We clean sports halls, stations and shops under contract, run our own machines and pay for their repairs.
We need an autonomous floor scrubber dryer that also works when guided by hand: 1,500 a year.

1. Scrub a 550 mm strip, take up loose bits and dry the floor in one pass, at 2,000 m² an hour or more. Also sweep along walls on one side.
2. Carry 55 litres of clean water and 4 litres of detergent, and take back 55 litres of dirty water.
3. Run on 24 V, with no more than 1,600 W for the cleaning functions, for 3.5 hours on a charge.
4. Stay within 1,200 mm long, 850 mm wide and 1,300 mm high at work, moving parts included. Weigh at most 260 kg without liquids, for our tail lifts.
5. Clean on a 6% ramp with all tanks full, and hold there without power. One person must be able to push a dead machine away.
6. Work among the public to IEC 60335-2-72 and IEC 63327.
7. Fit our docks. On the centre line at the front: charging contacts 670 mm above the floor, water port 590 mm. Waste outlet: 130 mm left of centre, 735 mm behind the contact faces, its end 180 mm above the floor. The machine leans on the dock with its full drive force.
8. Cleaners empty and rinse the machine, change its brushes and take off its floor wiper without tools. Technicians reach battery and electronics without draining the clean water.
9. Stand wet floors, alkaline detergent and 5 to 40 °C.
10. Cost us about €16,000 each, with tooling spread over three years.

**Design reasoning**

**What ramp, dock and vacuum ask**

1. Load cases. The machine comes to 228 kg, and about 343 kg with every tank full. A 6% ramp then pulls with 343 × 9.81 × 0.06 = 202 N. The dock takes the full drive force. The suction turbine pulls 0.18 bar on the dirty tank and its lid.

**Standing on the driven wheels**

2. Two driven wheels near the rear and a castor in front. One steered drive wheel in the castor's place would trade a drive motor for a smaller steering motor. But the front carries only about 20% of the weight, and at a wet friction of 0.3 that gives 0.2 × 0.3 = 6% of the weight. The ramp alone uses that up.

3. Each 200 mm wheel has a 280 W planetary gearmotor, rated 20 N m at 114 rpm. The ramp needs 202 × 0.1 / 2 = 10 N m per wheel; with brush and wiper drag I estimate 16, to be tested. Speed is π × 0.2 × 114 / 60 = 1.19 m/s, so the 550 mm strip gives 2,360 m²/h.

4. The current limit holds each wheel to 28 N m, because I estimate that the castor lifts at 31. Braking in reverse or a pull at the handles is not bound by that limit. So two rollers run 10 mm above the floor, 143 mm behind the axle, and stop the machine at atan(10/143) = 4°.

5. Each motor has a spring-applied brake. One lever at the rear opens both through Bowden cables: it draws 8.6 mm of wire, and each brake needs 7.7.

**Two tanks in one footprint**

6. The fresh tank is the body: a double wall, U-shaped in plan, round a bay. The dirty tank hangs in the bay over the battery. Two flat tanks stacked over the battery would be lower, but the full fresh tank would then block battery and electronics.

7. The dirty tank lifts out through the open lid. Its standpipe and drain slide in lip seals, and its suction inlet closes on a sponge ring. Only the rinse hose and the level switch's plug are undone, by hand; the hose sits on a plain barb and needs a quick coupling, which isn't in the model yet.

8. Vacuum sets the walls. On the 410 × 500 mm mouth it presses the lid with 0.41 × 0.50 × 18,000 = 3,700 N. So the lid has four ribs across the short way, and the dirty tank has 9 mm walls with flutes. That they neither buckle nor creep at 40 °C has still to be worked out and tested.

9. Tanks, lid, bumper and pillars are rotomoulded HDPE. The body is 722 × 640 × 615 mm and hollow. Injection moulding would take two large shells and a weld; whether 4,500 machines in three years carry those tools is not costed. Rotomoulding asks for even walls, large radii and welded-in thread bosses.

**Scrubbing and picking up in one pass**

10. Two rollers, 100 × 550 mm, turn toward each other and throw loose bits into a tray. Two 300 mm discs would cover the width too, but would leave the bits to the wiper.

11. One 600 W motor drives both through a pair of equal gears and two toothed belts. Two motors would drop the gears but add a motor and a controller channel, so cost decides. The ratio 56/21 gives 1,350 rpm. The controller caps the motor at 2 N m, or 200 N in a belt on a 10 mm pitch radius.

12. The head hangs on four links, so that it stays level, and floats 14 mm down and 22 mm up on a slotted pin. Lifted, 1 mm of rise takes 0.37 mm of stroke, so the 750 N actuator carries 750 × 0.37 = 278 N, or 28 kg. I estimate the head at 22 kg; it must be weighed.

13. A sprung side brush on the right sweeps out to 380 mm from the centre line. A wall pushes it in to 340, level with the bumper. One knob holds the brush from below, where a screw would take a key. With the head lifted the bristles hang 41 mm above the floor, and the brush leaves its shaft after 24 mm.

**A wiper that gives way**

14. The rear blade spans about 750 mm. A fixed bar would cover the scrubbed strip in most turns, but a caught end would bend it. This one swings 30° each way on a king pin. A spring of about 142 N, 77 mm behind its hinge, gives 142 × 77 / 213 = 51 N at the middle of the bar, which blades and castors share.

**Seeing people, edges and the dock**

15. Three laser scanners look round the machine and six sensors watch for floor edges. They, the stop button and the key switch feed a two-channel safety controller, which opens two contactors and closes the brakes. Guided by hand, the machine drives only while a grip switch is held.

16. The dock pushes on a 4 mm steel plate, not on the plastic cover. Two 6 mm gussets carry it: 560 N × 337 mm / 3,200 mm³ = 59 MPa at the top of the front plate.

**Power and lines**

17. Two 25.6 V, 80 Ah lithium iron phosphate modules hold 4.1 kWh. The controllers and the computer sit in one steel box behind the dirty tank, where 100 W warm the fan's 35 m³/h of air by about 9 K.

18. Cables pass the box's roof and sides through sealed glands, run under the deck above metal guards, and have loops at head and lid. Suction and dock drain hoses have 38 mm bore, water hoses 12 or 8 mm. The hand drain hose stands behind a rear door.

**How the pieces are made**

- Frame: laser-cut S235 sheet and sawn box tube, welded and powder coated. It needs no tooling but jigs, and is easy to repair. The sheet's cut edges are brushed round before bending, as the coat wears first on square ones.
- Drive carrier and squeegee bar: A356 gravity die castings; the carrier's bearing seats are cut in one set-up.
- Console, handles, rear panel, front cover, hood and tray: injection moulded, with 2.5 to 3.5 mm walls and draft.
- Roller shafts and stubs: turned stainless steel, as they run wet.
- Gears: 16MnCr5, hobbed and case-hardened.
- Blades: die-cut natural rubber.
- Bought: motors, actuators, turbine, pumps, battery, sensors, controllers, wheels, bearings and belts.

**Order of assembly**

1. Weld and coat the frame; bolt on the hinge lugs.
2. Fit links, head actuator, scanners and bumper while the space under the deck is free.
3. Fit yoke, drives, castor, trailing arm, brake release and dock ports.
4. Build the brush head on the bench, then hang it.
5. Fit electronics, battery, pumps, charger and turbine.
6. Set the fresh tank on the deck, close the box, lower the dirty tank.
7. Fit front cover, lid, pillars, console, detergent tank and rear panel; the squeegee comes last.

**Check against the brief**

1. Strip, rate and edge: met, 550 mm and 2,360 m²/h, of which overlap and turns may take 15%; the edge on the right only. Drying and the pick-up of loose bits are to be tested.
2. Liquids: met, 55 and 55 litres; detergent about 4.4 litres, of which about 0.4 stays below the outlet.
3. Cleaning power: met at rated load, (32 + 26 + 2) A × 24 V plus about 40 W for pumps and valve = 1,480 W. With both brush motors at their current limits, 40 and 4 A, it briefly reaches 1,720 W. So the controller slows the rollers whenever their mean draw passes 32 A, which gives at most (32 + 26 + 4) × 24 + 40 = 1,528 W at 24 V. Its 40 A limit stays for peaks, because 0.3 s at the limit counts as a jam and stops the motor. At the modules' 25.6 V, though, the mean can reach 62 × 25.6 + 40 = 1,627 W, a miss. The 32 A threshold must drop to 30 A, for 1,576 W, and the turbine's draw at 25.6 V must be measured. Run time: missed at full load, as 4.1 kWh / 1.6 kW = 2.6 h, before the wheel drives take their share. For 3.5 h the mean draw must stay under 1,170 W, or 940 W if the machine docks at 20% charge; to be tested on real floors. The battery must grow to 1.6 × 3.5 / 0.8 = 7 kWh, plus drives and electronics. In the present modules, 42 kg for 4.1 kWh, the 7 kWh alone would take 30 of the 32 kg left for mass, so it needs modules with more energy per kilogram; their place has to be worked out, as the bay is full.
4. Size: met. At rest 1,062 × 760 × 1,161 mm; with the squeegee swung out up to about 1,143 long and 785 wide. Mass: met, 228 kg. Both must be checked again with the larger battery.
5. Ramp: the rated torque covers the estimate, to be tested. Brake holding and pushing effort: to be tested.
6. Standards: missed for an arm on the floor, the rest to be tested. The bumper has no contact switch, so protection rests on the scanners. A child's arm on the floor lies below their beams and below the bumper, which ends 189 mm up. From 1.19 m/s the machine needs at least 1.19² / (2 × 0.3 × 0.8 × 9.81) = 0.30 m to stop on a wet floor, as only the drive wheels brake, more than a pressure-sensitive edge can give. So a safety-rated sensor must see an arm on the floor ahead from beyond that distance and stop the drives; it has to be chosen and tested.
7. Dock: met in position, with contacts 670 mm and water port 590 mm up, and the outlet 130 mm left, 735 mm behind the contacts and 180 mm up; met in strength, 59 MPa against S235's yield of 235 MPa. Leaning with full drive force is missed: 560 N × 0.67 m = 375 N m lifts the nose, and the load on the castor holds only about 0.2 × 228 × 9.81 N × 0.54 m = 242 N m. With empty tanks the castor lifts above about 360 N, and the 20% is an estimate, so the traction controller limits the thrust at the dock to 280 N, or 280 × 0.1 / 2 = 14 N m per wheel. Do your docks' contacts and water port close at that thrust?
8. Tool-free care: met for emptying and rinsing, for rollers and squeegee, which two knobs each free, and for the side brush, which one knob frees. Changing the squeegee's blades takes a key. Access: met; with the dirty tank out, four screws open the electronics, four more free the battery's strap, and the fresh tank stays full.
9. Environment: missed for bare aluminium, which alkaline detergent attacks: squeegee bar, drive carrier and gear cover need a coat, which the model lacks. The rest is to be tested, the coat on the plates' rounded edges too.
10. Cost: not costed; parts, labour and tooling must be priced before release. Rotomoulding, the welded frame and the single brush motor serve it.

The model that follows lacks the larger battery, the sensor for an arm on the floor, the 30 A threshold, the coat on the aluminium and the rinse hose's quick coupling. It must not be released without them and the answer on the docks.

design.py (build123d, millimetres) builds the pieces and their assembly, and ends with product, the parts list, where each made piece names the folder of its shop programs. Its other words: bodies: what moves as one, the first standing still; joins: how the copies of a body hold; joints: a tree, each at 0 in the pose drawn; stops: copies that meet at the end of a range; loops: pins that close a linkage; couples: gears, screws, belts and cables; rolls: how it runs on the floor; springs: their two ends; cables: drawn only; order: each copy with the way it comes from, and how far; show: about six seconds of the product at work; along: threaded on before the wire is fixed; slings: cloth or cord fast to two bodies; carries: the load of its use; yearly: how many are made in a year; spec: the ratings, loads, sizes and flows of such a product; drives: what moves each axis; tools: tool points with their payload. Part 1 of 7:

FILE: design.py
"""Autonomous scrubber dryer with a 550 mm roller head. x forward, y left, z up."""

import functools
import math

from build123d import *


def sin(degrees):
    return math.sin(math.radians(degrees))


def cos(degrees):
    return math.cos(math.radians(degrees))


def tan(degrees):
    return math.tan(math.radians(degrees))


def seats(way, *points):
    """Places of screws and fittings. The z axis of each points along way, out of the work."""
    return [Location(Plane(point, z_dir=way)) for point in points]


def sunk(places, depth):
    return [place * Pos(0, 0, -depth) for place in places]


def flipped(places):
    return [place * Rot(180, 0, 0) for place in places]


def both_sides(places):
    """Places on the left, then their mirror images on the right."""
    across = lambda v: (v.X, -v.Y, v.Z)
    return places + [seats(across(Plane(p).z_dir), across(p.position))[0] for p in places]


def about_x(half):
    """An outline from its half at positive y."""
    return half + [(x, -y) for x, y in reversed(half)]


def about_z(half):
    return half + [(-y, z) for y, z in reversed(half)]


def left_and_right(*facets):
    return [[(x, side * y, z) for x, y, z in facet] for facet in facets for side in SIDES]


SIDES = (1, -1)
UP, DOWN, LEFT, RIGHT, FORE, AFT = (0, 0, 1), (0, 0, -1), (0, 1, 0), (0, -1, 0), (1, 0, 0), (-1, 0, 0)
STANDING, HANGING = (Align.CENTER, Align.CENTER, Align.MIN), (Align.CENTER, Align.CENTER, Align.MAX)

# ---------------------------------------------------------------- sizes: tanks and covers
# A form is its outlines from the side (x, z), in plan (x, y) and from the front (y, z), less facets (three points each) and scoops, with all edges rounded by r.
DECK_Z, DECK_T, HAT_T = 333, 6, 4  # top and thickness of the deck, thickness of the bridges on it
DECK_LOW = DECK_Z - DECK_T
TANK_WALL, DIRTY_WALL, COVER_WALL, SHELL_WALL = 7, 9, 6, 3  # the dirty tank bears the turbine's 0.18 bar
SHELL_R = SHELL_WALL / 2  # in the inside corners of the injection-moulded shells
LEDGE_Z, RIM_Z, LID_Z, TOP_Z = 948, 992, 1000, 1087
BODY_Y, BODY_FRONT = 320, 322
BAY_Y, BAY_FRONT, WAIST_Z, BAY_DRAFT = 240, 220, 660, 2  # the bay is narrowest where the mould parts, and widens from there to floor and ledge
SKIRT_Y, SKIRT_IN, SKIRT_END, PILLAR_IN, PILLAR_REAR = 340, 302, 272, 222, -512
BUMPER_IN, NOSE_X = 328, 531


def flute(x, y, way, depth, top=1100):
    """An upright channel that stiffens a tank's wall at (x, y). It is pressed in along way and runs out through the floor"""
    at, across = Vector(x, y), Vector(UP).cross(Vector(way))
    corners = [at + Vector(way) * n + across * side * (18 + (depth - n) * tan(25)) for n, side in ((-60, 1), (depth, 1), (depth, -1), (-60, -1))]
    return dict(r=8, plan=[(p.X, p.Y) for p in corners], side=[(x - 150, 200), (x + 150, 200), (x + 150, top), (x - 150, top)])


def bay_core(plan, sense):
    """A core of the upper (1) or the lower (-1) mould half. It has that plan at the waist, and each of its walls leans out by the draft."""
    corners = [Vector(x, y, WAIST_Z) for x, y in plan]
    middle, walls = sum(corners, Vector()) / len(corners), []
    for a, b in zip(corners, corners[1:] + corners[:1]):
        out = (b - a).cross(Vector(UP)).normalized()
        walls.append([a, b, a + out * math.copysign(tan(BAY_DRAFT), out.dot(a - middle)) + Vector(UP) * sense])
    return dict(r=8, side=[(-600, 250), (400, 250), (400, 1050), (-600, 1050)], plan=[tuple(corner * 2 - middle)[:2] for corner in corners], facets=walls)


BAY = [about_x([(-500, BAY_Y), (BAY_FRONT, BAY_Y)]), flute(BAY_FRONT, 0, FORE, 28)["plan"]] + [flute(x, side * BAY_Y, (0, side, 0), 16)["plan"] for x in (-240, -90, 60) for side in SIDES]
BODY = dict(
    r=12,
    side=[(-400, DECK_Z), (BODY_FRONT, DECK_Z), (BODY_FRONT, 862), (215, LEDGE_Z), (-318, LEDGE_Z), (-400, 700)],
    front=about_z([(BODY_Y, 300), (BODY_Y, 922), (298, LEDGE_Z + 14)]),
    facets=left_and_right(
        [(-400, BODY_Y, 575), (235, BODY_Y, 650), (-400, 297, DECK_Z)],  # the side tucks in under a rising crease
        [(232, BODY_Y, 700), (BODY_FRONT, 272, 700), (232, BODY_Y, 900)],  # front corner
        [(232, BODY_Y, 612), (BODY_FRONT, 272, 612), (BODY_FRONT, 240, DECK_Z)]),  # chin
    scoops=[dict(r=8, side=[(-460, 897), (-284, 897), (-270, 1040), (-460, 1040)], front=[(side * 300, 860), (side * 400, 860), (side * 400, 1080), (side * 290, 1080)]) for side in SIDES])  # notch at the top of each flank
DISH_AT, DISH_R, DISH_DEPTH = (150, 312, 555), 150, 11  # hollow in each flank
DIRTY_REAR, DIRTY_FRONT, DIRTY_Y, DIRTY_FLOOR, DIRTY_TAPER, STAY_Y = -284, 210, 244, 620, 12, -100  # it narrows toward its floor, clear of the full fresh tank's walls
rib = lambda x, z, high, half: dict(r=8, side=[(x - 38, z - 50), (x + 38, z - 50), (x + 20, z + high), (x - 20, z + high)], front=about_z([(half + 20, z - 50), (half, z + high)]))  # against the vacuum
DIRTY_TANK = dict(
    r=12,
    side=[(DIRTY_REAR, 570), (DIRTY_FRONT, 570), (DIRTY_FRONT, 1050), (DIRTY_REAR, 1050)],
    front=about_z([(DIRTY_Y - DIRTY_TAPER, DIRTY_FLOOR), (DIRTY_Y, LEDGE_Z), (298, LEDGE_Z), (298, RIM_Z)]),
    scoops=[rib(-90, DIRTY_FLOOR, 24, 180), rib(65, DIRTY_FLOOR, 24, 180),
            *[flute(x, side * DIRTY_Y, (0, -side, 0), 26, LEDGE_Z) for x in (-165, -12, 125) for side in SIDES],
            *[flute(DIRTY_FRONT, y, AFT, 24, 960) for y in (-130, 0, 130)], flute(DIRTY_REAR, 25, FORE, 24, 960),
            dict(r=8, plan=[(-330, STAY_Y - 65), (-270, STAY_Y - 22), (-270, STAY_Y + 22), (-330, STAY_Y + 65)], side=[(-350, 540), (-250, 540), (-250, 1080), (-350, 1080)])])  # passes the gas spring as the tank is lifted out
MOUTH_X, MOUTH, MOUTH_R = -42, (410, 500), 40  # the dirty tank's opening: its seal lies over the walls that bear the lid under vacuum

SEAT = Plane((-352, 0, 1076), x_dir=(-cos(60), 0, -sin(60)), z_dir=(-sin(60), 0, cos(60)))  # the pillars' slope; its x runs downhill
on_seat = lambda u, y, n=0: tuple(SEAT.from_local_coords((u, -y, n)))
PILLAR = dict(
    r=8,
    side=[(-480, 150), (-82, 168), (-48, 256), (52, 300), (SKIRT_END, 300), (SKIRT_END, 480), (-296, 998), (-316, 1070), (-352 - 6 / tan(60), 1070), (PILLAR_REAR, 1076 - 160 * tan(60)), (PILLAR_REAR, 330)],
    plan=[(-530, PILLAR_IN), (300, PILLAR_IN), (300, SKIRT_Y), (-462, SKIRT_Y), (-530, 250)],
    facets=[[(-300, SKIRT_Y, 965), (-400, SKIRT_Y, 965), (-300, 258, 1076)],
            [on_seat(100, 314), on_seat(300, 314), on_seat(100, SKIRT_Y, -30)],
            [(-462, SKIRT_Y, 300), (PILLAR_REAR, 274, 300), (-446, SKIRT_Y, 150)]],
    scoops=[dict(r=36, side=[(-403, 100), (420, 100), (420, 1130), (-403 + 430 * 82 / 248, 1130), (-403, 700)], front=[(150, 508), (440, 218), (440, 1150), (150, 1150)]),  # front edge and the skirt's shoulder
            dict(r=10, side=[(-425, 80), (420, 80), (420, 760), (-345, 760), (-425, 620)], front=[(150, 60), (SKIRT_IN, 60), (SKIRT_IN, 800), (150, 800)])])  # inside of the skirt
CHIN = ((513, 189), (NOSE_X, 234))  # the bumper's lower front face
UNDERCUT = [(378, SKIRT_Y, 232), (468, 248, 232), (380, 252, CHIN[0][1])]  # a facet under each of its corners, which looks down and outward
BUMPER = dict(
    r=8,
    side=[(SKIRT_END + 2, 366), (465, 364), (NOSE_X, 290), (NOSE_X, CHIN[1][1]), CHIN[0], (298, CHIN[0][1]), (SKIRT_END + 2, 250)],
    plan=about_x([(BUMPER_IN, 250), (255, 292), (255, SKIRT_Y), (378, SKIRT_Y), (468, 248), (NOSE_X + 4, 85)]),
    facets=left_and_right([(200, SKIRT_Y, 318), (400, SKIRT_Y, 310), (200, 300, 358)],
                          [(378, SKIRT_Y, 305), (468, 248, 272), (335, 235, 358)],
                          [(468, 248, 262), (NOSE_X, 90, 285), (455, 70, 367)], UNDERCUT),
    scoops=[dict(r=12, plan=about_x([(280, 116), (374, 116)]), side=[(260, 150), (400, 150), (400, 420), (260, 420)]),  # way for the cables and the dock's gussets
            dict(r=8, front=about_z([(62, 120), (54, 261)]), side=[(200, 80), (600, 80), (600, 300), (200, 300)])])  # tunnel for the front scanner

HINGE_X, HINGE_Z, TONGUE_Y, LID_OPEN, HINGE_ROD_D = -346, 1042, 150.6, 90, 16
LID_RIBS, LID_RIB_HALF = (-165, -55, 55, 165), 184  # they span the dirty tank's mouth the short way, against the vacuum
lid_rib = lambda y: dict(r=8, front=[(y - 38, LID_Z - 50), (y + 38, LID_Z - 50), (y + 20, LID_Z + 32), (y - 20, LID_Z + 32)],
                         side=[(MOUTH_X + x, z) for x, z in about_z([(LID_RIB_HALF + 20, LID_Z - 50), (LID_RIB_HALF, LID_Z + 32)])])
LID = dict(
    r=8,
    side=[(-360, LID_Z), (312, LID_Z), (330, 1016), (312, 1050), (-105, TOP_Z), (-338, TOP_Z), (-373, 1068), (-385, 1040), (-377, 1013)],
    plan=about_x([(-410, 316), (138, 316), (292, 236), (338, 70)]),
    front=about_z([(330, 980), (330, 1004), (212, 1100)]),
    facets=left_and_right([(138, 316, 1012), (292, 236, 1012), (250, 205, 1056)],
                          [(-257, 228, TOP_Z), (-107, 112, TOP_Z), (250, 215, 1040)]),
    scoops=[dict(r=8, side=[(-450, 960), (-278, 960), (-322, 1120), (-450, 1120)], front=[(side * TONGUE_Y, 940), (side * 400, 940), (side * 400, 1140), (side * TONGUE_Y, 1140)]) for side in SIDES]
    + [lid_rib(y) for y in LID_RIBS])
BOSS_Z = 1074
LID_BOSS = dict(r=12, side=[(85, 1030), (305, 1030), (278, BOSS_Z), (128, BOSS_Z)], front=about_z([(100, 1026), (62, BOSS_Z + 4)]),
                facets=left_and_right([(278, 35, BOSS_Z), (240, 66, BOSS_Z), (300, 52, 1030)]))
LID_CAPS = both_sides(seats(UP, (-266, 83, TOP_Z), (-142, 108, TOP_Z)))
BEACON_AT, BEACON_TOP, BEACON_D, BEACON_BASE, BEACON_PITCH = Pos(186, 0, BOSS_Z), 1161, 54, 70, 56
BEACON_SCREWS = [BEACON_AT * Pos(x * BEACON_PITCH / 2, y * BEACON_PITCH / 2, 3) for x in SIDES for y in SIDES]
STOP_AT, STOP_BOSS_D = Pos(252, 0, BOSS_Z), 28  # the stop button, on top, where it is seen and reached from every side
BADGES, BADGE = both_sides(seats((0, 96, 118), (-22, 287, 1039))), (186, 44, 1.5)  # the sunk field on each side of the lid
CAP_HEIGHT, CAP_FOOT, CAP_TOP, CAP_WIDTH = 71, 84, 40, 59  # black caps over the hinges

# The console is drawn on SEAT: x downhill, z out of the slope. FACE is the plane of its screen, at 50 degrees.
FACE = Plane((80, 0, 13), x_dir=(cos(10), 0, sin(10)), z_dir=(-sin(10), 0, cos(10)))
on_face = lambda u, y, n=0: tuple(FACE.from_local_coords((u, y, n)))
CONSOLE = dict(
    r=6,
    side=[(66, -30), (342, -30), (on_face(192, 0)[0], on_face(192, 0)[2]), (on_face(-5, 0)[0], on_face(-5, 0)[2])],
    facets=left_and_right([(68, 252, 0), (122, 306, 0), (124, 295, 20)],
                          [(122, 306, 0), (245, 306, 0), (228, 290, 39)],
                          [(245, 306, 0), (316, 234, 0), (228, 290, 39)]))
HAND_POCKET = (166, 208, 108, 88)  # middle x and y, length, width
GLASS_AT, GLASS, SCREEN_BODY = FACE.location * Pos(94, 0, 0), (170, 256, 3), (146, 232, 24)
TAPE_T, TAPE_EDGE, TAPE_WINDOW = 0.8, 0.2, (161, 242)  # foam tape in a recess carries the glass, and lets the console grow under it
STRIP_LENGTH, STRIP_WIDTH = 84, 14
STRIPS = [FACE.location * Pos(92, side * 275, 0) for side in SIDES]
LAMP_BOARD, LAMP_PITCH, LAMP_Z = (112, 18), 102, 9
LAMP_BOARDS = [Pos(171, side * 275, LAMP_Z - 1.6) for side in SIDES]
LAMP_SCREWS = [board * Pos(x * LAMP_PITCH / 2, 0, 0) * Rot(180, 0, 0) for board in LAMP_BOARDS for x in SIDES]
HANDLES = [FACE.location * Pos(0, side * 192, 0) for side in SIDES]
HANDLE_BOSSES, HANDLE_GAP = (17, 163), [(30, -5), (52, 24), (126, 24), (152, -5)]
GRIP_AT, GRIP_SWITCH, GRIP_PITCH = Pos(89, 0, 34), (64, 16, 12), 46  # the hold-to-run switch under each grip
GRIP_SCREWS = [GRIP_AT * Pos(side * GRIP_PITCH / 2, 0, -3) * Rot(180, 0, 0) for side in SIDES]
HANDLE_GRIP = dict(r=13.5, side=[(-14, -25), (200, -25), (138, 52), (34, 52)], front=about_z([(17.5, -40), (14.3, 60)]))
HANDLE_FLARE = dict(r=8, side=[(-13, -20), (70, -20), (52, 34), (17, 26)], front=about_z([(46, -25), (12, 40)]))
HANDLE_SEAM = (57, 58, 0.4)  # round the grip where the flare ends: from, to, depth
GATE_WELLS, GATE_WELL = [handle * Pos(178, 0, 0) for handle in HANDLES], (8.4, 0.7)  # in the console, under each handle's toe: they take its gate's stub and let water out of its foot
HANDLE_SCREWS = [handle * Pos(x, 0, -SHELL_WALL) * Rot(180, 0, 0) for handle in HANDLES for x in HANDLE_BOSSES]
CONSOLE_SCREWS = [Pos(u, side * y, SHELL_WALL) for side in SIDES for u, y in ((91, 244), (196, 238))]
BUTTON_AT = FACE.location * Pos(166, 147, 0)

PANEL_X, PANEL_Y, PANEL_TOP, PANEL_KNEE, PANEL_FOOT = -515, 219, 798.5, 330, (-485, 165)
RECESS_Y, RECESS_Z, RECESS, RECESS_DEPTH = -90, 598, (192, 290), 124  # the niche
PANEL_SCREWS = both_sides(seats(AFT, (PANEL_X, 241, 778), (PANEL_X, 241, 348)))
EAR_HOLE = 8  # under the washers of rear panel and front cover: the rotomoulded pieces' bosses lie up to 1.1 off over half a metre
DOOR_Y, DOOR_Z, DOOR_GAP, DOOR_OPEN = (45, 195), (456, 766), 1, 110  # middles of its seams; behind it are the drain hose and the battery isolator
DOOR_SEAM, DOOR_PULL = (DOOR_Y[0], 338, 452), seats(AFT, (PANEL_X, 174, 560))[0]  # the seam runs on below the door
DOOR_HINGES, HINGE_H, DOOR_BOSS = [Pos(PANEL_X - 2, DOOR_Y[0], z) for z in (DOOR_Z[0] + 60, DOOR_Z[1] - 60)], 40, 8  # their leaves lie inside, on bosses
LEAF_X = 2 + SHELL_WALL + DOOR_BOSS
leaf_screws = lambda side: [place * seat for place in DOOR_HINGES for seat in seats(FORE, *[(LEAF_X + 2, side * 14, z * 12) for z in SIDES])]  # 1 in the door, -1 in the panel
VENTS, VENT = [(-115 + 7 * k, 698) for k in range(-5, 6)], (4, 60)  # the fan draws the hall's air through the niche's back wall
KEY_AT = seats(AFT, (PANEL_X, -135, 770))[0]
SLOPE = Plane((PANEL_X + 6, -105, 456), x_dir=(cos(60), 0, sin(60)), z_dir=(-sin(60), 0, cos(60)))  # the niche's floor; its x runs uphill
FLAP, FLAP_AT, FLAP_PLUG, PLUG_D = (196, 120), SLOPE.location * Pos(106, 0, 0), 56, 40  # the yellow lid on it
DOSE_WALL, DOSE_SIDE, DOSE_GAP, DOSE_HOLE, PLUG_L = 4, 5, SHELL_WALL + 3, 46, 20  # the detergent tank behind the niche, with a rubber grommet in its mouth
under_slope = lambda u: tuple(SLOPE.from_local_coords((u, 0, -DOSE_GAP)))[::2]
DOSE_TANK = dict(r=8, side=[(under_slope(-7)[0], DECK_Z), (-383, DECK_Z), (-383, under_slope(198)[1]), under_slope(198), under_slope(-7)], plan=[(-530, -197), (-370, -197), (-370, DOSE_SIDE), (-530, DOSE_SIDE)])
DOSE_MOUTH, DOSE_OUTLET = FLAP_AT * Pos(FLAP_PLUG, 0, -DOSE_GAP), seats(LEFT, (-470, DOSE_SIDE, 356))[0]
NOSE_FACE = 430
COVER_CHIN = ((385, 380), (NOSE_FACE, 471))
FRONT_COVER = dict(r=14, side=[(290, 378), *COVER_CHIN, (NOSE_FACE, 815), (290, 868)], plan=about_x([(285, 186), (NOSE_FACE + 10, 138)]))
on_slope = lambda ends, part, y: (Vector(ends[0][0], y, ends[0][1]) * (1 - part) + Vector(ends[1][0], y, ends[1][1]) * part, (ends[1][1] - ends[0][1], 0, ends[0][0] - ends[1][0]))  # a point and the way out
COVER_SCREWS = both_sides(seats(FORE, (BODY_FRONT + SHELL_WALL, 188, 800), (BODY_FRONT + SHELL_WALL, 188, 480)))
CAMERA, CAMERA_PITCH = (100, 34, 14), 70
CAMERAS = [Location(Plane(at, x_dir=LEFT, z_dir=way)) for at, way in (((PANEL_X, 160, 412), AFT), ((NOSE_FACE, 0, 785), FORE), on_slope(COVER_CHIN, 0.7, 0))]  # the last looks 26 degrees down, at the floor ahead
DOCK_X, DOCK_T = NOSE_FACE - 5, 4  # the dock pushes on a steel plate behind the cover, which two gussets hold to the frame
CONTACTS, CONTACTS_AT, FILL_AT = (150, 50), Location(Plane((DOCK_X, 0, 670), x_dir=LEFT, z_dir=FORE)), seats(FORE, (DOCK_X, 0, 590))[0]  # the water port lies below the contacts
mount_screws = lambda units, t: [unit * Pos(side * CAMERA_PITCH / 2, 0, -t) * Rot(180, 0, 0) for unit in units for side in SIDES]
CAMERA_SCREWS, CONTACT_SCREWS = mount_screws(CAMERAS, SHELL_WALL), mount_screws([CONTACTS_AT], DOCK_T)
AERIAL_AT, MAINS_AT = seats(FORE, (NOSE_FACE, 95, 735), (NOSE_FACE, -95, 735))
SONARS = both_sides(seats(LEFT, (312, SKIRT_Y, 255)))
# Six floor-edge sensors. Two see the floor 670 ahead of the castor; two see it 670 ahead of the drive wheels and 110 outside them; two see it 630 behind these and 55 outside, over the squeegee
under_corner = [Vector(point) for point in UNDERCUT]
DROP_SENSORS = both_sides([Location(Plane(at, z_dir=way)) for at, way in (
    on_slope(CHIN, 0.5, 86), ((under_corner[0] + under_corner[1]) / 4 + under_corner[2] / 2, (under_corner[1] - under_corner[0]).cross(under_corner[2] - under_corner[0])))])
REAR_DROP_SENSORS, SENSOR_HEAD = [Location(Plane(at, z_dir=way, x_dir=Vector(0, side, 0) + Vector(way).cross(Vector(LEFT)).normalized()))
                                  for side in SIDES for at, way in [on_slope(((PANEL_X, PANEL_KNEE), PANEL_FOOT), 0.7, side * 165)]], 35  # their heads look 35 degrees aside, along x
SENSOR_BUSH = 28  # sonars and front sensors screw into bushes that are welded in, whatever the wall's thickness

# Screws that go into bosses welded into the rotomoulded pieces
WELD_IN_D, COVER_BOSS_D, BOSS_L = 16, 14, 13  # the holes for what is spin-welded into a tank and into a cover; the length of a boss
BODY_SCREWS = both_sides(seats(DOWN, (-300, 274, DECK_LOW), (275, 125, DECK_LOW)))
DOSE_SCREWS = seats(DOWN, *[(-446, y, DECK_LOW) for y in (-22, -140)])
TAB_HEIGHTS, TAB_X, TAB_T = (420, 740), -460, 4
TAB_SCREWS = both_sides(seats(RIGHT, *[(TAB_X, PILLAR_IN - TAB_T, z) for z in TAB_HEIGHTS]))
SKIRT_LOW, SKIRT_TAB_Z = 275, 296  # the rear screw lies below the rails and the front one points up, so that a straight driver reaches both
FLANGE_SCREWS, SKIRT_TAB_SCREWS = both_sides(seats(RIGHT, (-330, SKIRT_IN - DECK_T, SKIRT_LOW))), both_sides(seats(DOWN, (238, 321, SKIRT_TAB_Z)))
BUMPER_SCREWS = both_sides(seats(AFT, (BUMPER_IN - 4, 145, 250), (BUMPER_IN - 4, 215, 250)))
LID_PIVOTS = both_sides(seats(LEFT, (HINGE_X, TONGUE_Y, HINGE_Z)))
STAY_SCREWS = seats(DOWN, *[(x, STAY_Y + y, LID_Z - 3) for x in (-342, -296) for y in (26, 50)])
LID_CABLE = seats(DOWN, (-325, 20, LID_Z))

# Ports of the tanks
TAP_AT, TAP_THREAD, TAP_L = Location(Plane((255, 228, DECK_Z), x_dir=AFT, z_dir=DOWN)), 21, 45  # G1/2. Tap and strainer hang under the deck, in reach behind the left skirt; without its bowl the strainer empties the tank
FILLER_AT = seats((86, 0, 107), (268.5, 110, 905))[0]
FRESH_INLET = seats(FORE, (BODY_FRONT, 40, 780))[0]
FULL_Z = 860  # ends the filling at 55 litres
FRESH_LEVEL = seats((0, -cos(BAY_DRAFT), sin(BAY_DRAFT)), (-308, BAY_Y + (FULL_Z - WAIST_Z) * tan(BAY_DRAFT), FULL_Z))[0]
DIRTY_INLET, DIRTY_LEVEL = Location(Plane((DIRTY_REAR, 110, 935), x_dir=UP, z_dir=AFT)), seats(AFT, (DIRTY_REAR, -40, 904))[0]
# The suction hose ends on a spout on the frame. The inlet's face leans, so that it closes on the spout's sponge ring as the tank goes down and leaves it as the tank is lifted
WEDGE_D, WEDGE_LEAN, WEDGE_HIGH, SPONGE_T, SPONGE_GAP = 68, 8, 11, 10, 7  # sponge rubber, free and fitted
WEDGE = Pos(0, 0, WEDGE_HIGH) * Rot(0, -WEDGE_LEAN, 0)
SPOUT_RING_T, SPOUT_GAP = 20, 14  # the ring, free and fitted: it follows the tank's wall as the vacuum draws that in
SPOUT_AT, SPOUT_D, SPOUT_L = DIRTY_INLET * WEDGE * Pos(0, 0, SPOUT_GAP), 48, 46
# Two pegs under the dirty tank's rim catch it from 7 off, centre it within 0.5 before its pipes meet their seals, and hold it when the machine stops
PEGS, PEG_D, PEG_L, PEG_TIP, PEG_SOCKET = both_sides(seats(DOWN, (-165, 276, LEDGE_Z))), 16, 40, (5, 14), (17, 24, 50)
RINSE_AT = seats(FORE, (DIRTY_FRONT, -65, 965))[0]
TURBINE_X, TURBINE_Y, STANDPIPE_D, STANDPIPE_TOP = -195, -125, 50, 952
# Standpipe and drain spigot stand out under the dirty tank and slide into lip seals, 10 up or down: the tank lifts out with nothing fixed to its floor
STUB_LOW, SEAL_TOP, SEAL_FLANGE, SEAL_T = DIRTY_FLOOR - 36, DIRTY_FLOOR - 13, 3, 5
RETURN_SPAN, CAGE, FLOAT_SEAT, FLOAT_D = 76, (68, 120), (40, 8), 56  # the air leaves by a mouth that faces down, and the float rises against it
CAGE_AT = Pos(TURBINE_X + RETURN_SPAN, TURBINE_Y, STANDPIPE_TOP) * Rot(180, 0, 0)
FLOAT_LOW = CAGE[1] - 2 - FLOAT_D / 2
FLOAT_RISE = FLOAT_LOW - FLOAT_SEAT[1] - math.sqrt(FLOAT_D**2 - FLOAT_SEAT[0] ** 2) / 2
SOCKET_D, SPIGOT_D, DRAIN_D = 46, 40, 42  # the socket takes a hose cuff of 40; the drain valve has the thread G1 1/4
DRAIN_AT = seats(DOWN, (-240, 130, DIRTY_FLOOR))[0]
DRAIN_X, DRAIN_Y, VALVE_H = DRAIN_AT.position.X, DRAIN_AT.position.Y, 80
RISER_AT, BRANCH = Pos(DRAIN_X, DRAIN_Y, DECK_Z + VALVE_H), Pos(0, 0, 87) * Rot(-85, 0, 0)  # the hand drain rises all the way from this branch, so that the dock's valve empties it too
BRANCH_L = 55

# ---------------------------------------------------------------- sizes: frame and running gear
TUBE, RAIL_Y, FRAME_REAR, FRONT_X = (40, 30, 4, 8), 180, -455, BUMPER_IN - 4  # rails and posts: width, height, wall, corner
DECK_BEAMS = (-60, 130)  # under the battery
CROSS_TUBE, CROSS_HEIGHTS, POST_X, POST_TOP = (30, 30, 2, 4), (485, 802), -365, 985
LUG_BOLTS = both_sides(seats(RIGHT, *[(POST_X, RAIL_Y - TUBE[0] / 2 - 6, z) for z in (944, 970)]))
POST_FRONT, POST_BACK, POST_IN = POST_X + TUBE[1] / 2, POST_X - TUBE[1] / 2, RAIL_Y - TUBE[0] / 2
PLATE_Y, PLATE_T, TAPPED_T = RAIL_Y + TUBE[0] / 2, 6, 8  # inner face of wheel plates and head cheeks; plates, and those with threads M8
GUARD_Z = 280  # the guards keep the harness above the lifted head
AXLE_X, WHEEL_D, WHEEL_W, TRACK, WHEEL_SHAFT = -160, 200, 50, 482, 20
DRIVES = [Location(Plane((AXLE_X, side * PLATE_Y, WHEEL_D / 2), x_dir=UP, z_dir=(0, side, 0))) for side in SIDES]
DRIVE_PCD, DRIVE_PILOT, HUB_END = 72, 50, 62
DRIVE_BOLTS = [drive * Rot(0, 0, 45 + 90 * k) * Pos(DRIVE_PCD / 2, 0, TAPPED_T) for drive in DRIVES for k in range(4)]
CASTOR = dict(d=100, w=32, height=128, trail=38, race=64, axle=10, t=3)
CASTOR_AT, CHEEK_Y = Pos(420, 0, CASTOR["height"]), 52
CASTOR_BOLTS = [CASTOR_AT * Pos(x * 40, y * 30, -3) * Rot(180, 0, 0) for x in SIDES for y in SIDES]
LUG_REACH, LUG_T, EYE_W = 27, 4, 20
# Three scanners hang clear of the machine's own parts, with head and squeegee in any pose. The front one sweeps 181 above the floor and 127 degrees to each side.
# One at each rear corner sweeps at 143, from 10 degrees off straight ahead round the outside to 55 past straight astern. Their fields meet within the machine's width and 20 behind its tail
SHELF_Z, SHELF_Y, CORNER = 253, 46, (-362, 268, 211)
FRONT_SCANNER, HANGERS = Pos(484, 0, SHELF_Z - 4) * Rot(180, 0, 90), [Pos(CORNER[0], side * CORNER[1], CORNER[2]) * Rot(0, 0, 90 - 90 * side) for side in SIDES]
SCANNER = (60, 60, 85)
# A roller on the heel of each wheel plate runs 10 above the floor. It stops the machine from rearing past 4 degrees, and lies 250 behind the centre of mass
TIP_ROLLER_D, TIP_X, TIP_Z = 50, -303, 35
TIP_ROLLERS = both_sides(seats(RIGHT, (TIP_X, PLATE_Y, TIP_Z)))
SERVICE_X, SERVICE_HEIGHTS = -432, (195, 235)  # one tab hangs under the rear panel with the brake release; the other reaches back from the left post with the drain hose's clip
CLIP_Z, CLIP_REACH, CUFF_D = 668, 28, 40
CLIP_TAB = Location(Plane((POST_FRONT - DECK_LOW, PLATE_Y, CLIP_Z - SERVICE_X), x_dir=UP, z_dir=LEFT))
CLIP_AT = CLIP_TAB * Pos(SERVICE_X, SERVICE_HEIGHTS[0], 0) * Rot(180, 0, 0)
CUFF_AT, CUFF_ENDS, COCK = Pos((CLIP_AT * Pos(0, 0, CLIP_REACH)).position), (-23, 87), Pos(0, 0, 42) * Rot(90, 0, 0)  # the hose's end stands upright behind the door, with a cock and a drip cap
RELEASE_AT, RELEASE_SWING, RELEASE_ARM = Location(Plane((SERVICE_X, -PLATE_Y, sum(SERVICE_HEIGHTS) / 2), x_dir=AFT, z_dir=LEFT)), 70, 60
RELEASE_SCREWS = seats(LEFT, *[(SERVICE_X, 4 - PLATE_Y, z) for z in SERVICE_HEIGHTS])
BRAKE_PIN, BRAKE_ARM, BRAKE_SWING = Pos(45, 0, -151), 55, 8  # each brake's release lever, on its drive
RELEASE_REST, NIPPLE_R, WIRE_HEIGHTS = -90 - RELEASE_SWING / 2, 7.5, (18.9, 13.3)  # the release draws each wire by 8.6: 7.7 for its brake, the rest is free play
WIRE_NIPPLE = Rot(0, 0, RELEASE_REST) * Pos(NIPPLE_R, 0, 0)

# ---------------------------------------------------------------- sizes: brush head but for its right side
ROLLER_D, ROLLER_L, ROLLER_PITCH, HEAD_X = 100, 550, 120, 130
HOOD_REAR, HOOD_FRONT, HOOD_Y, HOOD_LOW, HOOD_TOP, HOOD_WALL, HOOD_DRAFT = -52, 252, 280, 30, 115, 3.5, 1.5
HEAD_TOP, END_T = HOOD_TOP + 3, 3
EARS = [(28, 137), (222, 137)]  # where the end plates are screwed to the head plate
END_PLAY, TRAY_SHIFT = 2.5, SPONGE_GAP / 2  # for tolerance and warm water, a roller has this play at each end, and a sponge pad presses the tray against the retainer
TRAY_X, TRAY, TRAY_TOP, TRAY_TAB, TRAY_GRIP = -13, (46, 2 * HOOD_Y - SPONGE_GAP, 66), 80, 36, 28
RAIL_HALF, RAIL_T = 30, 1  # the tray slides like a drawer on the lips of a channel under the hood
HOOD_SCREWS, RAIL_SCREWS = (seats(UP, *[(x, y, HEAD_TOP) for y in (-240, -60, 60, 240)]) for x in (HEAD_X, TRAY_X))
HOOD_GATE = Pos(60, 0, HOOD_TOP)  # the stub of the hood's sprue stands in a hole of the head plate
STRIP_X, STRIP_Z, STRIP_D, NIPPLE_Y = 232, 99, 12, 120
JETS, JET_D = [-250 + 50 * k for k in range(11)], 1.5
LINK, LINK_DROOP, LINK_X, LINK_HEIGHTS = 170, 7.5, -133, (172, 242)
LINK_END_X, LINK_FALL, LINK_Y, LINK_T = LINK_X + LINK * cos(LINK_DROOP), LINK * sin(LINK_DROOP), PLATE_Y - 5.5, 8
LINK_PIVOTS = [(x, z - fall) for z in LINK_HEIGHTS for x, fall in ((LINK_X, 0), (LINK_END_X, LINK_FALL))]
LINK_SCREWS = both_sides(seats(RIGHT, *[(x, PLATE_Y, z) for x, z in LINK_PIVOTS]))
LINKS = [[Location(Plane((LINK_X, side * LINK_Y, z), x_dir=(cos(LINK_DROOP), 0, -sin(LINK_DROOP)), z_dir=(0, side, 0))) for side in SIDES] for z in LINK_HEIGHTS]
LINK_TUBE, LINK_TUBE_AT = (25, 2), 40  # joins the upper links, so that the head stays level under its motor
# The head's actuator is on its inner end switch with the head lifted. As drawn the rollers just touch; it then runs on to its outer switch and leaves its pin in the middle of a slot,
# so that the head floats, 14 down and 22 up, and scrubs with its own weight.
HEAD_LIFT, LIFT_SLOPE, LIFT_CLOSED, LIFT_STROKE, LIFT_SLOT = 41, 28, 145, 35, 26
LIFT_TOP = Vector(FRONT_X - LUG_REACH, 0, 274)
LINK_SHIFT = math.sqrt(LINK**2 - (HEAD_LIFT - LINK_FALL) ** 2) - LINK * cos(LINK_DROOP)
LIFT_FOOT = LIFT_TOP - Vector(cos(LIFT_SLOPE), 0, sin(LIFT_SLOPE)) * LIFT_CLOSED - Vector(LINK_SHIFT, 0, HEAD_LIFT)
LIFT_WAY, LIFT_LENGTH = (LIFT_FOOT - LIFT_TOP).normalized(), (LIFT_FOOT - LIFT_TOP).length
LIFT_RAISE = LIFT_LENGTH - LIFT_CLOSED
HOIST_CLOSED, HOIST_STROKE = 155, 50

BELT_PITCH, BELT_TEETH, BELT_W, BELT_BACK, PINION_TEETH, PULLEY_TEETH = 3, 131, 15, 0.8, 21, 56  # HTD 3M
PINION_R, PULLEY_R = (teeth * BELT_PITCH / (2 * math.pi) for teeth in (PINION_TEETH, PULLEY_TEETH))
GEAR_MODULE, GEAR_TEETH, GEAR_W, GEAR_BACKLASH = 1.25, 32, 10, 0.1
GEAR_SHAFT, MOTOR_SHAFT, GEAR_BORE = 10.005, 9.99, 10.02  # k5 for the bearings 6000; gears and pinions slide on over keys, and the motor slides out
GEAR_KEY, GEAR_KEYWAY, DOWEL_D, DOWEL_L = (10, 3, 1.8), (6.4, 3.06), 9, 8  # key 3 x 3 x 10 in a way 1.8 deep; reach and width (D10) of the hub's way; two sleeves locate the gear cover
GEAR_PITCH = GEAR_MODULE * GEAR_TEETH
MOTOR_Z = 180
BELT_SPAN = math.hypot((ROLLER_PITCH - GEAR_PITCH) / 2, MOTOR_Z - ROLLER_D / 2)
JOCKEY_D, JOCKEY_X, JOCKEY_THROW, JOCKEY_L = 28, 62, 3, 20.5  # an eccentric roller on the slack side sets each belt


def belt_runs(jockey_y):
    """The pitch line, clockwise from the pinion at the origin over jockey and pulley: centre, radius, direction of the outward normal, length, and whether it is a wrap."""
    wheels = [(Vector(0, 0), PINION_R), (Vector(JOCKEY_X, jockey_y), -JOCKEY_D / 2 - BELT_BACK), (Vector(BELT_SPAN, 0), PULLEY_R)]
    pairs = list(zip(wheels, wheels[1:] + wheels[:1]))
    normals = [math.atan2((b - a).Y, (b - a).X) + math.acos((ra - rb) / (b - a).length) for (a, ra), (b, rb) in pairs]
    runs = []
    for ((a, ra), (b, rb)), on, off in zip(pairs, normals, normals[1:] + normals[:1]):
        runs += [(a, ra, on, math.sqrt((b - a).length ** 2 - (ra - rb) ** 2), False), (b, rb, on, abs(rb) * (math.copysign(1, rb) * (on - off) % math.tau), True)]
    return runs


JOCKEY_Y = 20
for _ in range(12):  # where the belt is taut
    JOCKEY_Y += 2 * (sum(run[3] for run in belt_runs(JOCKEY_Y)) - BELT_PITCH * BELT_TEETH)
BELT_RUNS = belt_runs(JOCKEY_Y)
ROLLER_AXES = [(HEAD_X - side * ROLLER_PITCH / 2, ROLLER_D / 2) for side in SIDES]  # rear, front
GEAR_AXES = [(HEAD_X - side * GEAR_PITCH / 2, MOTOR_Z) for side in SIDES]  # motor, countershaft
CARRIER_T, CARRIER_WEB, CHAMBER_DEPTH, GEAR_COVER_T, MOTOR_D, MOTOR_L, MOTOR_PILOT = 22, 6, 12, 10, 104, 200, 30
CARRIER_IN = HOOD_Y + END_T
SADDLE_Y, SADDLE_PAD, SADDLE_R = 125, 6, MOTOR_D / 2 + 4.8  # the motor's tail lies on a rubber strip in a saddle, and squeezes it by a fifth
CARRIER_OUT = CARRIER_IN + CARRIER_T
BELT_Y = CARRIER_OUT + 11.25
MOTOR_HOLES = [(GEAR_AXES[0][0] + x * 32, MOTOR_Z + z * 32) for x in SIDES for z in SIDES]
CARRIER_FOOT = (HEAD_X, 40)
CARRIER_OUTLINE = [(*ROLLER_AXES[0], 36), (*ROLLER_AXES[1], 36), (*EARS[1], 13), (152, 202, 27), (78, 212, 15), (*EARS[0], 13)]  # corner circles
GEAR_COVER_OUTLINE = [(*GEAR_AXES[0], MOTOR_D / 2), (*GEAR_AXES[1], 30)]
BELT_LINES = [Location(Plane((a[0], BELT_Y, a[1]), x_dir=(b[0] - a[0], 0, b[1] - a[1]), z_dir=LEFT)) for a, b in zip(GEAR_AXES, ROLLER_AXES)]
on_belts = lambda x, y, turn=0: [line * Pos(x, side * y, 0) * Rot(0, 0, side * math.degrees(turn)) for line, side in zip(BELT_LINES, SIDES)]
BELTS = [BELT_LINES[0], BELT_LINES[1] * Rot(180, 0, 0)]
PINION_PHASES = on_belts(0, 0, BELT_RUNS[0][2] + BELT_PITCH / 2 / PINION_R)
PINIONS = [place * Rot(0, 0, k * 360 / PINION_TEETH) for k, place in enumerate(PINION_PHASES)]
PULLEYS = on_belts(BELT_SPAN, 0, BELT_RUNS[3][2] - (BELT_PITCH / 2 - sum(run[3] for run in BELT_RUNS[:3])) / PULLEY_R)
JOCKEYS = sunk(on_belts(JOCKEY_X, JOCKEY_Y), BELT_Y - CARRIER_OUT)
JOCKEY_SCREWS = [jockey * Pos(JOCKEY_THROW, 0, JOCKEY_L) for jockey in JOCKEYS]
JOCKEY_HOLES = [tuple(screw.position)[::2] for screw in JOCKEY_SCREWS]
BELT_COVER_OUTLINE = [(*ROLLER_AXES[0], 35), (*ROLLER_AXES[1], 35), (*JOCKEY_HOLES[1], 25), (*GEAR_AXES[1], 20), (*GEAR_AXES[0], 20), (*JOCKEY_HOLES[0], 25)]
BELT_COVER_DEPTH, BELT_COVER_HOLES = 28, [(HEAD_X + side * 96, 108) for side in SIDES]
BELT_COVER_SCREWS = seats(LEFT, *[(x, CARRIER_OUT + SHELL_WALL, z) for x, z in BELT_COVER_HOLES])
on_rollers = lambda y: [pulley * Pos(0, 0, y - BELT_Y) for pulley in PULLEYS]
on_gears = lambda y: [place * Pos(0, 0, y - BELT_Y) * Rot(0, 0, k * 540 / GEAR_TEETH) for k, place in enumerate(PINION_PHASES)]  # x points along the keys
GEAR_KEYS, GEAR_END = (CARRIER_IN + CHAMBER_DEPTH / 2, CARRIER_OUT + 7), CARRIER_OUT + 20  # y of the keys for gear and pinion, and of the shafts' ends
DOWELS = MOTOR_HOLES[::3]
SHAFT_END, DOG_Y, KEY_Y = CARRIER_OUT + 13, 263, CARRIER_OUT + 5.5
WASHER_T = 1.6  # ISO 7089 M6 and M8
MOTOR_SCREWS = seats(LEFT, *[(x, CARRIER_OUT - 10 + WASHER_T, z) for x, z in MOTOR_HOLES])
CARRIER_SCREWS = seats(LEFT, *[(x, CARRIER_OUT, z) for x, z in EARS])
FOOT_SCREW = seats(LEFT, (CARRIER_FOOT[0], CARRIER_OUT, CARRIER_FOOT[1]))
RETAINER_KNOBS = seats(RIGHT, *[(x, -CARRIER_IN, z) for x, z in EARS])
EAR_NUTS = both_sides(seats(RIGHT, *[(x, HOOD_Y - 3, z) for x, z in EARS]))
CLINCH = {4: (5.4, 7.9, 2), 6: (8.7, 11, 4)}  # self-clinching nuts: hole, body, height
DEFLECTOR_AT = Pos(HEAD_X - 10, -304, 159)

PIVOT_D, PIVOT_TUBE, PIVOT_PLAY = 16, 28, 0.2  # king pin and arm post turn in flanged bushes 16 x 18
ARM_AT, ARM_HUB, ARM_Z, ARM_T, ARM_SWING = Pos(225, -235, HEAD_TOP), 26, 8, 4, 16
SIDE_BRUSH_AT, SIDE_BRUSH_D = ARM_AT * Pos(140, -40, ARM_Z), 210  # it sweeps out to the squeegee's rollers, and a wall pushes it in as far as the bumper
SIDE_MOTOR_SCREWS = [SIDE_BRUSH_AT * Pos(x * 14, y * 14, ARM_T) for x in SIDES for y in SIDES]
BUFFER_R, SPRING_Y, SPRING_TAB, SPRING = 38, 64, -24, dict(wire=1.6, outer=14, coils=12, free=66, fitted=55)
BUFFER_AT, RIB_T = ARM_AT * Pos(0, BUFFER_R, 0), 8
SPRING_AT = Location(Plane((ARM_AT * Pos(SPRING_TAB - SPRING["fitted"], SPRING_Y, LUG_REACH)).position, z_dir=FORE))

# ---------------------------------------------------------------- sizes: squeegee
SWING_X, SWING, BEAM, BEAM_Z, KING_TUBE = -245, 30, (40, 40, 2, 4), 180, 56
YOKE_TOP = BEAM_Z - KING_TUBE / 2 - 1 - PIVOT_PLAY
YOKE_Y, YOKE_T, SLEEVE_D, STOP_HALF = 36, 6, 12, 25
STOP_REACH = (BEAM[0] / 2 + STOP_HALF * sin(SWING)) / cos(SWING)  # the yoke's tab meets the beam at the end of the swing
TRAIL_PIN, SQUEEGEE_LIFT, ROPE_X = (-248, 100), 12, -392
TRAIL_SLOT = (2, 8)  # the bolt is clamped in upright slots, so far up and down: they set the bar's pitch, and the castors its height
REAR_ARC, FRONT_ARC = (134, 620), (464, 900)  # centre x and radius of the bar's two faces; the blades close to 5 at their tips
BAR_HALF, BAR_LOW, BAR_TOP, BAR_WALL, BAR_ROOF, CHANNEL_HALF = 358, 38, 64, 7, 8, 295
arc_x = lambda arc, y: arc[0] - math.sqrt(arc[1] ** 2 - y**2)
on_bar = lambda y, z: (round((arc_x(REAR_ARC, y) + arc_x(FRONT_ARC, y)) / 2, 1), y, z)
BLADE_T, BAND_T, BAND_LOW, BAND_TOP, BLADE_SCREW_Z = 4, 1.5, 39, 61, 48
REAR_HALF, FRONT_HALF, BLADE_SLOTS = 37, 24.4, [5 * k - 17.5 for k in range(8)]  # half the angle that each blade spans, and the angles of the slots
REAR_ANGLES, FRONT_ANGLES = [11 * k - 27.5 for k in range(6)], [7 * k - 17.5 for k in range(6)]
REAR_BLADE_R, FRONT_BLADE_R = REAR_ARC[1] - 0.3, FRONT_ARC[1] + 0.3 - BLADE_T
on_arc = lambda arc, r, angle, way: seats((-way * cos(angle), way * sin(angle), 0), (arc[0] - r * cos(angle), r * sin(angle), BLADE_SCREW_Z))[0]
REAR_SCREWS = [on_arc(REAR_ARC, REAR_BLADE_R + BLADE_T + BAND_T, angle, 1) for angle in REAR_ANGLES]
FRONT_SCREWS = [on_arc(FRONT_ARC, FRONT_BLADE_R - BAND_T - 0.02, angle, -1) for angle in FRONT_ANGLES]
SUCTION_X, SUCTION_TOP = -461, 100
PRESS_AT, PRESS_TOP = Pos(-325, 0, BAR_TOP + 3), YOKE_TOP - 2 * YOKE_T  # the spring that presses the blades on the floor, with 50 N
PRESS_SPRING = dict(wire=3, outer=28, coils=9, free=100, fitted=round(PRESS_TOP - BAR_TOP - 3, 1))
BAR_KNOBS = both_sides(seats(UP, on_bar(85, BAR_TOP + 3)))
END_ROLLERS, END_ROLLER_D = both_sides(seats(UP, on_bar(340, BAR_TOP))), 80
BRACKET_SCREWS = both_sides(seats(UP, on_bar(208, BAR_TOP + 4), on_bar(246, BAR_TOP + 4)))
SMALL_CASTOR = dict(d=44, w=16, height=56, trail=13, race=28, axle=6, t=2)
# Each castor's stem screws into its bracket, with a jam nut, and sets the bar from 4 up to 8 down. In work, castors and trail bolt are both set 3 lower, and the blades lie over evenly from tip to tip;
CASTOR_EYES, STEM_L = [Pos(-496, side * 229, BAR_TOP) for side in SIDES], 20
SMALL_CASTORS = sunk(CASTOR_EYES, BAR_TOP - SMALL_CASTOR["height"])
HOIST_TOP, HOIST_LENGTH = Vector(POST_BACK - LUG_REACH, 34, CROSS_HEIGHTS[0]), HOIST_CLOSED + HOIST_STROKE  # the squeegee's actuator
HOIST_SWING = 8  # it swings on its pin in line with the rope: 2 degrees forward with the squeegee straight, this much with it swung out
OUTLET_AT = Pos(-294, DRAIN_Y, BEAM_Z + BEAM[1] / 2 + 4)  # the dock's drain

STAY_FOOT, STAY_HEAD = Vector(POST_FRONT + LUG_REACH, STAY_Y, CROSS_HEIGHTS[1]), Vector(-347, STAY_Y, 986)  # past centre when the lid is shut, so that the gas spring presses it on its seal
STAY_LENGTH, STAY_FACE, ROPE_BOW = (STAY_HEAD - STAY_FOOT).length, STAY_Y + 6.8, 75  # shut; the face that the pins seat on; the slack of the check rope

# ---------------------------------------------------------------- sizes: battery, electrics, water and air
BATTERY, STRAP_X, STRAP_W = (160, 400, 205), 56, 120  # sponge pads on stops and strap take up 2 more or less in each size of a case
BATTERIES = [Pos(STRAP_X - side * BATTERY[0] / 2, 0, DECK_Z) for side in SIDES]  # the same way round: plus on the left
STRAP_TOP = DECK_Z + BATTERY[2] + SPONGE_GAP + HAT_T
STRAP_SCREWS = both_sides(seats(UP, *[(STRAP_X + x * 40, 228, DECK_Z + HAT_T) for x in SIDES]))
STAND_TOP, STAND_Y, STAND_W, TURBINE_EARS = 433, (-207, -28), 156, 80
STAND_SCREWS = seats(UP, *[(TURBINE_X + x * 30, y, DECK_Z + HAT_T) for x in SIDES for y in (STAND_Y[0] - 18, STAND_Y[1] + 18)])
TURBINE_AT = Pos(TURBINE_X, TURBINE_Y, STAND_TOP + 15)
TURBINE_MOUNTS = [TURBINE_AT * Rot(0, 0, 90 + 120 * k) * Pos(TURBINE_EARS, 0, 0) for k in range(3)]
BOX_Y, BOX_LOW, BOX_TOP, BOX_DEPTH, BOX_T = 197, 350, 772, 56, 2
BOX_BACK = POST_FRONT + BOX_T

in_box = lambda y, z: Location(Plane((BOX_BACK, y, z), x_dir=LEFT, z_dir=FORE))
BOX_SCREWS = [in_box(side * RAIL_Y, z) for side in SIDES for z in (400, 725)]
BOX_PILLARS = [in_box(y, z) for y, z in ((145, 757), (-145, 757), (-150, 620), (90, 420))]  # with the dirty tank out a driver reaches all four, and the cover comes 8 forward and straight up
# The fan blows 35 m3 an hour through its filter into the top of the box and out through the floor: 100 W warm this air by 9 K
FAN_AT, FAN, FAN_PITCH = Location(Plane((POST_FRONT, VENTS[5][0], 700), x_dir=LEFT, z_dir=AFT)), (80, 25, 11), 71.5  # side, frame, filter
FAN_SCREWS = [FAN_AT * Pos(x * FAN_PITCH / 2, y * FAN_PITCH / 2, FAN[1]) for x in SIDES for y in SIDES]
AIR_SLOTS = [(POST_FRONT + 30, side * (140 + 10 * k)) for side in SIDES for k in range(5)]
CONTROL_BOARD, BOARD_AT = (160, 100), in_box(70, 590)
BOARD_POSTS = [BOARD_AT * Pos(x * (CONTROL_BOARD[0] / 2 - 5), y * (CONTROL_BOARD[1] / 2 - 5), 6) for x in SIDES for y in SIDES]
SMALL_OUTPUTS = ("left light", "right light", "beacon", "dock relay", "drain valve", "fan", "turbine relay", "water valve", "dosing pump", "rinse valve")  # the first six stay live after a stop
PLUGS = {  # on the control board
    "supply": (-66, -38), "logic supply": (-71, 18), "head actuator": (-43, -38), "squeegee actuator": (-19, -38), "flow meter": (4, -38), "water pump": (28, -38), "fill valve": (50, -38),
    "CAN": (-66, 40), "dirty level": (-51, 40), "fresh level": (-40, 40), "left sonar": (-29, 40), "right sonar": (-16, 40),
    **{name: (14 + 12 * k, 40) if k < 5 else (12 * k - 40, 12) for k, name in enumerate(SMALL_OUTPUTS)}}
UNITS = {  # bought units with an ear at each end: length, width and height of the case, then its places
    "Computer": ((150, 110, 48), in_box(12, 700)), "Modem": ((60, 50, 25), in_box(118, 384)), "Converter": ((80, 48, 32), in_box(-105, 380)),
    "Safety controller": ((100, 80, 45), in_box(-78, 588)), "Traction controller": ((130, 90, 45), in_box(-80, 451)), "Brush controller": ((60, 60, 35), in_box(115, 463)),
    "Contactor": ((46, 50, 52), in_box(34, 460), in_box(34, 405)), "Precharge resistor": ((30, 16, 16), in_box(128, 421)), "Fuse holder": ((46, 26, 30), in_box(-115, 644)),
    "Turbine relay": ((32, 32, 40), in_box(-100, 522)), "Isolator": ((56, 56, 50), in_box(129, 690) * Rot(0, 0, 90)),
    "Drain valve": ((56, 56, VALVE_H), Pos(DRAIN_X, DRAIN_Y, DECK_Z)), "Water pump": ((60, 80, 70), Pos(-161, 62, DECK_Z)), "Water valve": ((36, 36, 60), Pos(-250, 45, DECK_Z) * Rot(0, 0, 90)),
    "Dosing pump": ((44, 26, 60), Pos(-418, 148, DECK_Z)), "Flow meter": ((36, 36, 40), Pos(STRAP_X, 254, DECK_LOW) * Rot(180, 0, 90)),
    "Front scanner": (SCANNER, FRONT_SCANNER), "Rear scanner": (SCANNER, *flipped(HANGERS)),
    "Charger": ((230, 110, 60), Pos(STRAP_X, 0, STRAP_TOP) * Rot(0, 0, 90)), "Main fuses": ((80, 30, 30), Pos(STRAP_X, 146, STRAP_TOP)), "Dock relay": ((32, 32, 40), Pos(STRAP_X, 181, STRAP_TOP))}
EAR_T, BARB_Z, KNOB_D = 4, 26, 36  # the isolator's knob stands out through the box's back, behind the door
unit_screws = lambda *names: [place * Pos(side * (UNITS[name][0][0] / 2 + 6), 0, EAR_T) for name in names for place in UNITS[name][1:] for side in SIDES]
BOX_UNITS, DECK_UNITS, STRAP_UNITS = list(UNITS)[:11], list(UNITS)[11:15], list(UNITS)[18:]
HOSE_WAY = (-428, 100)  # the suction hose passes the deck here
HARNESS_SLOT = (POST_FRONT + 30, 0, 30, 250)  # x, y, length and width, in deck and box
DECK_NOTCHES = [(*HOSE_WAY, 56), (HOIST_TOP.X + 22, HOIST_TOP.Y, 24)]
WATER_WAY, FEED_WAY, EXHAUST_WAY, COOLING_WAY, CHARGE_WAY = (-218, 82), (-150, 226), (-158, -72), (TURBINE_X, TURBINE_Y), (150, 228)
EXHAUST_Z, EARTH_AT, BOX_WAY, NOSE_WAY = 383, Pos(185, 228, DECK_Z), in_box(-15, 520), seats(AFT, (FRONT_X, 88, 270))[0]
DECK_WAYS = [(DRAIN_X, DRAIN_Y, 48), (*COOLING_WAY, 50), (*tuple(TAP_AT.position)[:2], 52), (*WATER_WAY, 30), (*FEED_WAY, 30), (*EXHAUST_WAY, 54), (*CHARGE_WAY, 30), (SWING_X, 0, 26)]  # the last lets a driver reach the king pin
# The box is shut against drips: its roof overhangs the cover, and cables pass roof and sides through sealed glands, none the cover. For each cable, its y or z and its diameter
ROOF_GLAND, SIDE_GLANDS = Pos(HARNESS_SLOT[0], 0, BOX_TOP), [Location(Plane((BOX_BACK + 22, side * BOX_Y, 582), x_dir=(-side, 0, 0), z_dir=(0, side, 0))) for side in SIDES]
ROOF_WAYS = {"right grip": (-176, 4), "left grip": (-167, 4), "stop": (-158, 5), "key": (-130, 4), "power button": (-50, 4), "screen": (-20, 7), "rear camera": (10, 5),
             "dirty level": (90, 4), "right light": (98, 4), "beacon": (160, 4), "left light": (168, 4), "fresh level": (176, 4)}
LEFT_WAYS = {"plus": (606, 9), "dock relay": (588, 4), "drain valve": (578, 4), "water valve": (568, 4), "water pump": (558, 4)}
RIGHT_WAYS = {"minus": (606, 9), "battery data": (588, 4), "inhibit": (578, 4), "turbine": (560, 8)}
GLANDS = {"Roof gland": ROOF_WAYS, "Left gland": LEFT_WAYS, "Right gland": RIGHT_WAYS}
GROMMETS = {  # places, then length and width of the hole, its corner radius, and the sheet
    "Harness grommet": ([Pos(*HARNESS_SLOT[:2], DECK_Z)], (*HARNESS_SLOT[2:], 12, DECK_T)), "Box grommet": ([Pos(*HARNESS_SLOT[:2], BOX_LOW + BOX_T)], (*HARNESS_SLOT[2:], 12, BOX_T)),
    "Roof gland": ([ROOF_GLAND], (24, 366, 8, BOX_T)), "Left gland": (SIDE_GLANDS[:1], (24, 76, 8, BOX_T)), "Right gland": (SIDE_GLANDS[1:], (24, 76, 8, BOX_T)),
    "Back grommet": ([BOX_WAY], (30, 30, 15, BOX_T)), "Deck grommet": ([Pos(*way, DECK_Z) for way in (CHARGE_WAY, WATER_WAY, FEED_WAY)], (30, 30, 15, DECK_T)), "Nose grommet": ([NOSE_WAY], (44, 44, 22, 4))}


# ---------------------------------------------------------------- features that many pieces use


def holes(places, d, depth):
    """Holes in the piece that is being built, from each place down its z axis."""
    with Locations(*places):
        Cylinder(d / 2, depth, align=HANGING, mode=Mode.SUBTRACT)


def rod(d, z0, z1, mode=Mode.ADD):
    with Locations((0, 0, z0)):
        Cylinder(d / 2, z1 - z0, align=STANDING, mode=mode)
